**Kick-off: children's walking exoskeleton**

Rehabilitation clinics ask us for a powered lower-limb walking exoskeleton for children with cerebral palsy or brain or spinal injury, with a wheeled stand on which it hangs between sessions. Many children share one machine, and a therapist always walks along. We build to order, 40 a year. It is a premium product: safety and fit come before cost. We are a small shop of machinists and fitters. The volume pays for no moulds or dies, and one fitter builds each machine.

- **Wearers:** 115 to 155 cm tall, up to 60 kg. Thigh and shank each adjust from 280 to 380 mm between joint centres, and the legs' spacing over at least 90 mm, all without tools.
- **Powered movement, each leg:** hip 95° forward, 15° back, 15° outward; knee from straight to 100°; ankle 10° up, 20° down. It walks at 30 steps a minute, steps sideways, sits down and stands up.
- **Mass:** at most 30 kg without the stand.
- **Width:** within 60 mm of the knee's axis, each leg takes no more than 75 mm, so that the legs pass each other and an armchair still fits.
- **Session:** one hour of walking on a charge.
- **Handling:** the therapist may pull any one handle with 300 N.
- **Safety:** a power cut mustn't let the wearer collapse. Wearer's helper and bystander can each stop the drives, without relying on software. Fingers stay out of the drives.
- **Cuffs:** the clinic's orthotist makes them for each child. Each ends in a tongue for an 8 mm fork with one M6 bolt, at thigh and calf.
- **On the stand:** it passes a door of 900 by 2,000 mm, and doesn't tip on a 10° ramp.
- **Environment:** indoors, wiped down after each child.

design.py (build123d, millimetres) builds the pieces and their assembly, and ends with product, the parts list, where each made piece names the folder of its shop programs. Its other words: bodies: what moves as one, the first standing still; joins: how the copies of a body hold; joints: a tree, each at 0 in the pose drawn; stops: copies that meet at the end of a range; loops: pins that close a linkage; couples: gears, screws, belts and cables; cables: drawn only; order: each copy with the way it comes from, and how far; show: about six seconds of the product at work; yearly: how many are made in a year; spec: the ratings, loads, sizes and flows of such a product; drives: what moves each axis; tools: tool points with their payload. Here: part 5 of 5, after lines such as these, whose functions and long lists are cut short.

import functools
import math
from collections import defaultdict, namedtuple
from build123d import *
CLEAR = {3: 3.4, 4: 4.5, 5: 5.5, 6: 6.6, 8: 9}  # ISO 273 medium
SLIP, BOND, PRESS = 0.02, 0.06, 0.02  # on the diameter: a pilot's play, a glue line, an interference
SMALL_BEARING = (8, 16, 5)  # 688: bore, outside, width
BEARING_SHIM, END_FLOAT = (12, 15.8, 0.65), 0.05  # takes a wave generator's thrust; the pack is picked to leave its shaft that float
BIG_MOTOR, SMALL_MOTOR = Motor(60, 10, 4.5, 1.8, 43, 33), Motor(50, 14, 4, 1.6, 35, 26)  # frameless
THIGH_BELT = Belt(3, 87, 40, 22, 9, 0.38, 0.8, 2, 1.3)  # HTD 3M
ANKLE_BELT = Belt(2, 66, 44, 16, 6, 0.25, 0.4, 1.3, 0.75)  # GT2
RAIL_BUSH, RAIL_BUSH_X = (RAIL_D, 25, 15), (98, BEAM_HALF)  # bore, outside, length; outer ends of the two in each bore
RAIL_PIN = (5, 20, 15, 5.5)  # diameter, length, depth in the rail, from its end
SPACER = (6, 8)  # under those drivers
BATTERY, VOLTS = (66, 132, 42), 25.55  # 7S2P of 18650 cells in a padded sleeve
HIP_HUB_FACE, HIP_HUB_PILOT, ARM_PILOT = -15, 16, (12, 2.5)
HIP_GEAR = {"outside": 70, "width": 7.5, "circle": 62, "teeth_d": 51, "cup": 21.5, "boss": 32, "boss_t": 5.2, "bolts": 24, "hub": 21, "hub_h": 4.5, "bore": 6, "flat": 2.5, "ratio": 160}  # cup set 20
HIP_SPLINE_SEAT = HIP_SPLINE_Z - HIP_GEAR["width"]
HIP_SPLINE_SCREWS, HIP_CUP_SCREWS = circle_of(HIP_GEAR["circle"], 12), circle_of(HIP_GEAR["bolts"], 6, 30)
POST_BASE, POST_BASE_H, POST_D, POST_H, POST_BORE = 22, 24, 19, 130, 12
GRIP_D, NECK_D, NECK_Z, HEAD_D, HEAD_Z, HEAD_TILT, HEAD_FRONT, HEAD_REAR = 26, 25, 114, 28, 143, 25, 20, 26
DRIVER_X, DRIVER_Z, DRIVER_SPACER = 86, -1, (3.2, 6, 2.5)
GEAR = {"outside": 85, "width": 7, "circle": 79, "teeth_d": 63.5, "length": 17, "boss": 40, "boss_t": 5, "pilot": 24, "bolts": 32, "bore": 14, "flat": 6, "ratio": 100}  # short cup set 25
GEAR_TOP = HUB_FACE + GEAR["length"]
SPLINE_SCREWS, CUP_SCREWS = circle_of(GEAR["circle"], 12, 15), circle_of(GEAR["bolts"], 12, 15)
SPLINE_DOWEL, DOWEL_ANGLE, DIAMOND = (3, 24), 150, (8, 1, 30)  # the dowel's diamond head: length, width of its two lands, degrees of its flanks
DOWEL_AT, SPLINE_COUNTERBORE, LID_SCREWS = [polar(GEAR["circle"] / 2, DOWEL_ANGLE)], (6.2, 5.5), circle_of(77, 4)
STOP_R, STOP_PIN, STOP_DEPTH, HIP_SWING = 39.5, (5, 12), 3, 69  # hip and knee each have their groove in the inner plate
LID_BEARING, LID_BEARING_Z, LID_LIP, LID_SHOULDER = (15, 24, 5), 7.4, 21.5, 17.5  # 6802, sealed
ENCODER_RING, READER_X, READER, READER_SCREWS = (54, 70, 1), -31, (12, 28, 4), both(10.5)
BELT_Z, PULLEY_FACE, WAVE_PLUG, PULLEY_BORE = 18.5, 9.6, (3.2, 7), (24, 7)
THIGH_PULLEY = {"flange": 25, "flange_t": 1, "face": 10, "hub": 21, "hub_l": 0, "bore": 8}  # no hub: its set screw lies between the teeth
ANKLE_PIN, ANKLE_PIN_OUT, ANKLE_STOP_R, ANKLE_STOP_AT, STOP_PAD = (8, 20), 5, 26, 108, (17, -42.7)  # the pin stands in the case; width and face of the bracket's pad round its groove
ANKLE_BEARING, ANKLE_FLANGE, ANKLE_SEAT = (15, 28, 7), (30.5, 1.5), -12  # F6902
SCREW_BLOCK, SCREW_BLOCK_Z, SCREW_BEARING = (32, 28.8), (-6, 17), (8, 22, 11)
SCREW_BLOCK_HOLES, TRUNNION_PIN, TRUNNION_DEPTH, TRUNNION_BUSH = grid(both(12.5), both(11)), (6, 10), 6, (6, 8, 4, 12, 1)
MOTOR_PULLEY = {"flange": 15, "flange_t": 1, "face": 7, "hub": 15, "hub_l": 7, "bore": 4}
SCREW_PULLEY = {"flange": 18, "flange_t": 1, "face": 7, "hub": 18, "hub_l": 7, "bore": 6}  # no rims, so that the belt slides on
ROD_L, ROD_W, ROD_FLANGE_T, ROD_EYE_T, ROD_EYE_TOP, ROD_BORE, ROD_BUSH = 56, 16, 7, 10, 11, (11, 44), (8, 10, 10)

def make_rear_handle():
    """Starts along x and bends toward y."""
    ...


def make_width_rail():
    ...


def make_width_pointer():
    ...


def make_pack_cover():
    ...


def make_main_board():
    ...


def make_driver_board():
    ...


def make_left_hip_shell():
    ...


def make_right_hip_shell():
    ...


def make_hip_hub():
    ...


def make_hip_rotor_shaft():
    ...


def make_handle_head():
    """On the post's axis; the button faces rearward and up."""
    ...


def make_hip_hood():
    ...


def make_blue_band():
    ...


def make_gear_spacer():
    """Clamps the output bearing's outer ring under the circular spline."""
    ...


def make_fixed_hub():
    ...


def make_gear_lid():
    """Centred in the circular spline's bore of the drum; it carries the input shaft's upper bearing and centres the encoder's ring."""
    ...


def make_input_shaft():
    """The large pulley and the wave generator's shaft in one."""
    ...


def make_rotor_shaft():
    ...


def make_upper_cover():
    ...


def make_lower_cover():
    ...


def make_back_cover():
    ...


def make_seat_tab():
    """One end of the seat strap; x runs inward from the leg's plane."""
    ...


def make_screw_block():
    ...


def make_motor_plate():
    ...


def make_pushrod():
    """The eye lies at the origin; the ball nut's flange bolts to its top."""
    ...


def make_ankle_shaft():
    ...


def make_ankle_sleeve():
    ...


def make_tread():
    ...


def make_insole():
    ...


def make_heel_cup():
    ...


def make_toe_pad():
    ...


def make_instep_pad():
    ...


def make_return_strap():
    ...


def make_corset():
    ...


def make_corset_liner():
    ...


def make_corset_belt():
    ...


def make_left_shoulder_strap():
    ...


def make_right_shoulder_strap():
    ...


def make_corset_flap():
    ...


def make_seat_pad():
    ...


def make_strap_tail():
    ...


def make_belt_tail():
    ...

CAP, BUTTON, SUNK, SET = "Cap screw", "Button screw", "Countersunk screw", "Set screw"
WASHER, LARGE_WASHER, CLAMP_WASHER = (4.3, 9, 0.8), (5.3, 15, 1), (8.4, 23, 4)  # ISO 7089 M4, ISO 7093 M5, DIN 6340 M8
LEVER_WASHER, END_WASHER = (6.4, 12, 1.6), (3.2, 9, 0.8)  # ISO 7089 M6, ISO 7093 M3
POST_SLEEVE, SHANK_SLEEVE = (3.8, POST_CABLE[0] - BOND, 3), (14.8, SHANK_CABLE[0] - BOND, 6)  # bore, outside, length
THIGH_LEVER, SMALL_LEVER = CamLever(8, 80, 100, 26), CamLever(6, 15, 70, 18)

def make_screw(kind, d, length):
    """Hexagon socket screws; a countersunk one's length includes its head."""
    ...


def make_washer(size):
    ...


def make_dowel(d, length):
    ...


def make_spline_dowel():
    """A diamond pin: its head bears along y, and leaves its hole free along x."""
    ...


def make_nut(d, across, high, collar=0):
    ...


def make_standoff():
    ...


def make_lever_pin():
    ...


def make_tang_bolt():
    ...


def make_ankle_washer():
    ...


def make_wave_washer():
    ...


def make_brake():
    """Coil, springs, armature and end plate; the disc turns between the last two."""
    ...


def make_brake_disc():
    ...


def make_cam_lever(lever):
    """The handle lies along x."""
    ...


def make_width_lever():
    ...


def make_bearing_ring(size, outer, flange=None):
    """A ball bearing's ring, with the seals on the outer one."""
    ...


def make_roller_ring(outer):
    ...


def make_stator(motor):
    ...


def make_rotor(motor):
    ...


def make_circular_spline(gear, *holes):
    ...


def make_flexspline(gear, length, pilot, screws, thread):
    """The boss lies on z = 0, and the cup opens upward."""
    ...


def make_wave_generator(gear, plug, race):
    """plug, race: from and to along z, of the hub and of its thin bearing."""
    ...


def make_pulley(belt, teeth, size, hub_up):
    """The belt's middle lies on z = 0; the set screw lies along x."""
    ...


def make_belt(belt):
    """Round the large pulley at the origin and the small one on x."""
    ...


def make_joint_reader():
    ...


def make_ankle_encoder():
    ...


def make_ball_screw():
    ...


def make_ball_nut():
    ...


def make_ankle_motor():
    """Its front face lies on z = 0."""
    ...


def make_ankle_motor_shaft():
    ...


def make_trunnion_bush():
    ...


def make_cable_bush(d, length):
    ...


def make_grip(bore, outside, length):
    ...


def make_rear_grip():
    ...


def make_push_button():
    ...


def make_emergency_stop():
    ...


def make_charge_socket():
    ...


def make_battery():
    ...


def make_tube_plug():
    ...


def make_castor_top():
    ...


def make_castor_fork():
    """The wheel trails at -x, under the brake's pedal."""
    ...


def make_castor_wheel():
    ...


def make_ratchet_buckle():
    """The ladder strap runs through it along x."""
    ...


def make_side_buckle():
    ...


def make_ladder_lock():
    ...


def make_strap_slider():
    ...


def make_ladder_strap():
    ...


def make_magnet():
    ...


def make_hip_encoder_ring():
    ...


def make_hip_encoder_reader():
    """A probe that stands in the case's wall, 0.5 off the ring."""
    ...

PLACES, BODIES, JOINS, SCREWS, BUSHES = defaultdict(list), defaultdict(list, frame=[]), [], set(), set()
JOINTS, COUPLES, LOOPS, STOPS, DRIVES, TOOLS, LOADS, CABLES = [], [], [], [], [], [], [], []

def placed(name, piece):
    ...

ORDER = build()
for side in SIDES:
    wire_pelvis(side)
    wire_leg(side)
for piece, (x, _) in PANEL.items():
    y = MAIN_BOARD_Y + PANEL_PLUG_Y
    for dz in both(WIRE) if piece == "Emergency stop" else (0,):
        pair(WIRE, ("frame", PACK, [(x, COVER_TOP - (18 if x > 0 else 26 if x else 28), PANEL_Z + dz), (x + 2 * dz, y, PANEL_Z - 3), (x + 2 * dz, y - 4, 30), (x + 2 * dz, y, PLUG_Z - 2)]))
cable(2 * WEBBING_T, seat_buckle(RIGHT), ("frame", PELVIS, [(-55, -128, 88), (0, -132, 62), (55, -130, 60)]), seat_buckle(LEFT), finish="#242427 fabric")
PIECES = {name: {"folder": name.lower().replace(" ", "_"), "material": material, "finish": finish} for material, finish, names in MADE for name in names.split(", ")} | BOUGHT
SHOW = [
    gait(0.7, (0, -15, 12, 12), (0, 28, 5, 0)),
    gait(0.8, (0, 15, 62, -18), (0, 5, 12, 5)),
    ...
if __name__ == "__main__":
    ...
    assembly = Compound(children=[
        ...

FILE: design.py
        *placed("Gear lid", make_gear_lid()),  # Gear lid
        *placed("Gear spacer", make_gear_spacer()),  # Gear spacer
        *placed("Motor plate", make_motor_plate()),  # Motor plate
        *placed("Ankle sleeve", make_ankle_sleeve()),  # Ankle sleeve
        *placed("Width rail", make_width_rail()),  # Width rail
        *placed("Input shaft", make_input_shaft()),  # Input shaft
        *placed("Screw block", make_screw_block()),  # Screw block
        *placed("Pushrod", make_pushrod()),  # Pushrod
        *placed("Hip hub", make_hip_hub()),  # Hip hub
        *placed("Hip rotor shaft", make_hip_rotor_shaft()),  # Hip rotor shaft
        *placed("Fixed hub", make_fixed_hub()),  # Fixed hub
        *placed("Rotor shaft", make_rotor_shaft()),  # Rotor shaft
        *placed("Ankle shaft", make_ankle_shaft()),  # Ankle shaft
        *placed("Rear handle", make_rear_handle()),  # Rear handle
        *placed("Width pointer", make_width_pointer()),  # Width pointer
        *placed("Upper cover", make_upper_cover()),  # Upper cover
        *placed("Lower cover", make_lower_cover()),  # Lower cover
        *placed("Back cover", make_back_cover()),  # Back cover
        *placed("Blue band", make_blue_band()),  # Blue band
        *placed("Left hip shell", make_left_hip_shell()),  # Left hip shell
        *placed("Right hip shell", make_right_hip_shell()),  # Right hip shell
        *placed("Hip hood", make_hip_hood()),  # Hip hood
        *placed("Handle head", make_handle_head()),  # Handle head
        *placed("Pack cover", make_pack_cover()),  # Pack cover
        *placed("Heel cup", make_heel_cup()),  # Heel cup
        *placed("Tread", make_tread()),  # Tread
        *placed("Insole", make_insole()),  # Insole
        *placed("Seat pad", make_seat_pad()),  # Seat pad
        *placed("Corset liner", make_corset_liner()),  # Corset liner
        *placed("Corset", make_corset()),  # Corset
        *placed("Corset belt", make_corset_belt()),  # Corset belt
        *placed("Corset flap", make_corset_flap()),  # Corset flap
        *placed("Belt tail", make_belt_tail()),  # Belt tail
        *placed("Strap tail", make_strap_tail()),  # Strap tail
        *placed("Return strap", make_return_strap()),  # Return strap
        *placed("Seat tab", make_seat_tab()),  # Seat tab
        *placed("Toe pad", make_toe_pad()),  # Toe pad
        *placed("Instep pad", make_instep_pad()),  # Instep pad
        *placed("Left shoulder strap", make_left_shoulder_strap()),  # Left shoulder strap
        *placed("Right shoulder strap", make_right_shoulder_strap()),  # Right shoulder strap
        *placed("Main board", make_main_board()),  # Main board
        *placed("Driver board", make_driver_board()),  # Driver board
        *placed("Button screw M3x5", make_screw(BUTTON, 3, 5)),  # Button screw M3x5
        *placed("Button screw M3x6", make_screw(BUTTON, 3, 6)),  # Button screw M3x6
        *placed("Button screw M3x8", make_screw(BUTTON, 3, 8)),  # Button screw M3x8
        *placed("Button screw M3x10", make_screw(BUTTON, 3, 10)),  # Button screw M3x10
        *placed("Button screw M3x14", make_screw(BUTTON, 3, 14)),  # Button screw M3x14
        *placed("Button screw M4x8", make_screw(BUTTON, 4, 8)),  # Button screw M4x8
        *placed("Button screw M4x10", make_screw(BUTTON, 4, 10)),  # Button screw M4x10
        *placed("Button screw M4x12", make_screw(BUTTON, 4, 12)),  # Button screw M4x12
        *placed("Button screw M4x14", make_screw(BUTTON, 4, 14)),  # Button screw M4x14
        *placed("Button screw M4x16", make_screw(BUTTON, 4, 16)),  # Button screw M4x16
        *placed("Button screw M4x20", make_screw(BUTTON, 4, 20)),  # Button screw M4x20
        *placed("Button screw M4x35", make_screw(BUTTON, 4, 35)),  # Button screw M4x35
        *placed("Button screw M4x40", make_screw(BUTTON, 4, 40)),  # Button screw M4x40
        *placed("Button screw M5x8", make_screw(BUTTON, 5, 8)),  # Button screw M5x8
        *placed("Button screw M5x14", make_screw(BUTTON, 5, 14)),  # Button screw M5x14
        *placed("Button screw M5x16", make_screw(BUTTON, 5, 16)),  # Button screw M5x16
        *placed("Button screw M6x12", make_screw(BUTTON, 6, 12)),  # Button screw M6x12
        *placed("Button screw M6x30", make_screw(BUTTON, 6, 30)),  # Button screw M6x30
        *placed("Button screw M6x40", make_screw(BUTTON, 6, 40)),  # Button screw M6x40
        *placed("Button screw M8x20", make_screw(BUTTON, 8, 20)),  # Button screw M8x20
        *placed("Cap screw M3x8", make_screw(CAP, 3, 8)),  # Cap screw M3x8
        *placed("Cap screw M3x20", make_screw(CAP, 3, 20)),  # Cap screw M3x20
        *placed("Cap screw M3x25", make_screw(CAP, 3, 25)),  # Cap screw M3x25
        *placed("Cap screw M4x12", make_screw(CAP, 4, 12)),  # Cap screw M4x12
        *placed("Cap screw M4x16", make_screw(CAP, 4, 16)),  # Cap screw M4x16
        *placed("Cap screw M4x25", make_screw(CAP, 4, 25)),  # Cap screw M4x25
        *placed("Cap screw M5x20", make_screw(CAP, 5, 20)),  # Cap screw M5x20
        *placed("Cap screw M6x12", make_screw(CAP, 6, 12)),  # Cap screw M6x12
        *placed("Cap screw M6x25", make_screw(CAP, 6, 25)),  # Cap screw M6x25
        *placed("Countersunk screw M3x6", make_screw(SUNK, 3, 6)),  # Countersunk screw M3x6
        *placed("Countersunk screw M3x8", make_screw(SUNK, 3, 8)),  # Countersunk screw M3x8
        *placed("Countersunk screw M3x10", make_screw(SUNK, 3, 10)),  # Countersunk screw M3x10
        *placed("Countersunk screw M5x16", make_screw(SUNK, 5, 16)),  # Countersunk screw M5x16
        *placed("Countersunk screw M8x20", make_screw(SUNK, 8, 20)),  # Countersunk screw M8x20
        *placed("Countersunk screw M8x25", make_screw(SUNK, 8, 25)),  # Countersunk screw M8x25
        *placed("Set screw M3x4", make_screw(SET, 3, 4)),  # Set screw M3x4
        *placed("Set screw M3x6", make_screw(SET, 3, 6)),  # Set screw M3x6
        *placed("Washer M4", make_washer(WASHER)),  # Washer M4
        *placed("Lever washer", make_washer(LEVER_WASHER)),  # Lever washer
        *placed("Lock nut M4", make_nut(4, 7, 3.2, 1.8)),  # Lock nut M4
        *placed("Lock nut M8", make_nut(8, 13, 6.8, 2.4)),  # Lock nut M8
        *placed("Bearing nut", make_nut(8, 13, 4)),  # Bearing nut
        *placed("Rail pin", make_dowel(*RAIL_PIN[:2])),  # Rail pin
        *placed("Trunnion pin", make_dowel(*TRUNNION_PIN)),  # Trunnion pin
        *placed("Encoder magnet", make_magnet()),  # Encoder magnet
        *placed("Small bearing outer ring", make_bearing_ring(SMALL_BEARING, True)),  # Small bearing outer ring
        *placed("Small bearing inner ring", make_bearing_ring(SMALL_BEARING, False)),  # Small bearing inner ring
        *placed("Lid bearing outer ring", make_bearing_ring(LID_BEARING, True)),  # Lid bearing outer ring
        *placed("Lid bearing inner ring", make_bearing_ring(LID_BEARING, False)),  # Lid bearing inner ring
        *placed("Roller bearing outer ring", make_roller_ring(True)),  # Roller bearing outer ring
        *placed("Roller bearing inner ring", make_roller_ring(False)),  # Roller bearing inner ring
        *placed("Ankle bearing outer ring", make_bearing_ring(ANKLE_BEARING, True, ANKLE_FLANGE)),  # Ankle bearing outer ring
        *placed("Ankle bearing inner ring", make_bearing_ring(ANKLE_BEARING, False)),  # Ankle bearing inner ring
        *placed("Twin bearing outer ring", make_bearing_ring(ANKLE_BEARING, True)),  # Twin bearing outer ring
        *placed("Twin bearing inner ring", make_bearing_ring(ANKLE_BEARING, False)),  # Twin bearing inner ring
        *placed("Screw bearing outer ring", make_bearing_ring(SCREW_BEARING, True)),  # Screw bearing outer ring
        *placed("Screw bearing inner ring", make_bearing_ring(SCREW_BEARING, False)),  # Screw bearing inner ring
        *placed("End washer", make_washer(END_WASHER)),  # End washer
        *placed("Large washer", make_washer(LARGE_WASHER)),  # Large washer
        *placed("Clamp washer", make_washer(CLAMP_WASHER)),  # Clamp washer
        *placed("Ankle washer", make_ankle_washer()),  # Ankle washer
        *placed("Wave washer", make_wave_washer()),  # Wave washer
        *placed("Bearing shim", make_washer(BEARING_SHIM)),  # Bearing shim
        *placed("Tang bolt", make_tang_bolt()),  # Tang bolt
        *placed("Rail bush", make_washer(RAIL_BUSH)),  # Rail bush
        *placed("Insulating spacer", make_washer(DRIVER_SPACER)),  # Insulating spacer
        *placed("Spline dowel", make_spline_dowel()),  # Spline dowel
        *placed("Ankle stop pin", make_dowel(*ANKLE_PIN)),  # Ankle stop pin
        *placed("Brake", make_brake()),  # Brake
        *placed("Brake disc", make_brake_disc()),  # Brake disc
        *placed("Cable bush 7x2", make_cable_bush(7, 2)),  # Cable bush 7x2
        *placed("Cable bush 16x8", make_cable_bush(16, 8)),  # Cable bush 16x8
        *placed("Cable bush 20x18", make_cable_bush(20, 18)),  # Cable bush 20x18
        *placed("Cable sleeve 5x3", make_washer(POST_SLEEVE)),  # Cable sleeve 5x3
        *placed("Cable sleeve 16x6", make_washer(SHANK_SLEEVE)),  # Cable sleeve 16x6
        *placed("Stop pin", make_dowel(*STOP_PIN)),  # Stop pin
        *placed("Board spacer", make_washer((3.2, *SPACER))),  # Board spacer
        *placed("Standoff", make_standoff()),  # Standoff
        *placed("Lever pin", make_lever_pin()),  # Lever pin
        *placed("Trunnion bush", make_trunnion_bush()),  # Trunnion bush
        *placed("Rod bush", make_washer((ROD_BUSH[0] + SLIP, *ROD_BUSH[1:]))),  # Rod bush
        *placed("Thigh lever", make_cam_lever(THIGH_LEVER)),  # Thigh lever
        *placed("Small lever", make_cam_lever(SMALL_LEVER)),  # Small lever
        *placed("Width lever", make_width_lever()),  # Width lever
        *placed("Thigh stator", make_stator(BIG_MOTOR)),  # Thigh stator
        *placed("Thigh rotor", make_rotor(BIG_MOTOR)),  # Thigh rotor
        *placed("Hip stator", make_stator(SMALL_MOTOR)),  # Hip stator
        *placed("Hip rotor", make_rotor(SMALL_MOTOR)),  # Hip rotor
        *placed("Ankle motor", make_ankle_motor()),  # Ankle motor
        *placed("Ankle motor shaft", make_ankle_motor_shaft()),  # Ankle motor shaft
        *placed("Circular spline", make_circular_spline(GEAR, (SPLINE_SCREWS + LID_SCREWS, 3), (DOWEL_AT, SPLINE_DOWEL[0] + SLIP))),  # Circular spline
        *placed("Flexspline", make_flexspline(GEAR, GEAR["length"], GEAR["pilot"], CUP_SCREWS, 4)),  # Flexspline
        *placed("Wave generator", make_wave_generator(GEAR, WAVE_PLUG, (WAVE_PLUG[0] + 0.2, GEAR_TOP - 0.5))),  # Wave generator
        *placed("Hip circular spline", make_circular_spline(HIP_GEAR, (HIP_SPLINE_SCREWS, CLEAR[3]))),  # Hip circular spline
        *placed("Hip flexspline", make_flexspline(HIP_GEAR, HIP_HUB_FACE - HIP_SPLINE_SEAT, HIP_HUB_PILOT, HIP_CUP_SCREWS, 6)),  # Hip flexspline
        *placed("Hip wave generator", make_wave_generator(HIP_GEAR, (-HIP_GEAR["hub_h"], HIP_GEAR["width"]), (0.3, HIP_GEAR["width"] - 0.2))),  # Hip wave generator
        *placed("Ball screw", make_ball_screw()),  # Ball screw
        *placed("Ball nut", make_ball_nut()),  # Ball nut
        *placed("Thigh pulley", make_pulley(THIGH_BELT, THIGH_BELT.small, THIGH_PULLEY, False)),  # Thigh pulley
        *placed("Motor pulley", make_pulley(ANKLE_BELT, ANKLE_BELT.small, MOTOR_PULLEY, True)),  # Motor pulley
        *placed("Screw pulley", make_pulley(ANKLE_BELT, ANKLE_BELT.big, SCREW_PULLEY, True)),  # Screw pulley
        *placed("Thigh belt", make_belt(THIGH_BELT)),  # Thigh belt
        *placed("Ankle belt", make_belt(ANKLE_BELT)),  # Ankle belt
        *placed("Encoder ring", make_washer(ENCODER_RING)),  # Encoder ring
        *placed("Encoder reader", make_joint_reader()),  # Encoder reader
        *placed("Hip encoder ring", make_hip_encoder_ring()),  # Hip encoder ring
        *placed("Hip encoder reader", make_hip_encoder_reader()),  # Hip encoder reader
        *placed("Ankle encoder", make_ankle_encoder()),  # Ankle encoder
        *placed("Battery", make_battery()),  # Battery
        *placed("Emergency stop", make_emergency_stop()),  # Emergency stop
        *placed("Power button", make_push_button()),  # Power button
        *placed("Start button", make_push_button()),  # Start button
        *placed("Stop button", make_push_button()),  # Stop button
        *placed("Charge socket", make_charge_socket()),  # Charge socket
        *placed("Panel nut M12", make_nut(12, 14, 3)),  # Panel nut M12
        *placed("Panel nut M16", make_nut(16, 19, 3)),  # Panel nut M16
        *placed("Handle grip", make_grip(POST_D + BOND, GRIP_D, NECK_Z - POST_BASE_H)),  # Handle grip
        *placed("Rear grip", make_rear_grip()),  # Rear grip
        *placed("Tube plug", make_tube_plug()),  # Tube plug
        *placed("Castor top", make_castor_top()),  # Castor top
        *placed("Castor fork", make_castor_fork()),  # Castor fork
        *placed("Castor wheel", make_castor_wheel()),  # Castor wheel
        *placed("Ratchet buckle", make_ratchet_buckle()),  # Ratchet buckle
        *placed("Ladder strap", make_ladder_strap()),  # Ladder strap
        *placed("Side buckle", make_side_buckle()),  # Side buckle
        *placed("Strap slider", make_strap_slider()),  # Strap slider
        *placed("Ladder lock", make_ladder_lock()),  # Ladder lock
    ])

product = {
    "name": "Children's lower-limb walking exoskeleton on its stand",
    "yearly": 40,
    "pieces": PIECES,
    "bodies": dict(BODIES),
    "joins": JOINS,
    "joints": JOINTS,
    "stops": STOPS,
    "loops": LOOPS,
    "couples": COUPLES,
    "drives": DRIVES,
    "tools": TOOLS,
    "cables": CABLES,
    "order": ORDER,
    "show": SHOW,
    "spec": {"grams": 24000 + 41000, "volts": VOLTS, "loads": LOADS},
}
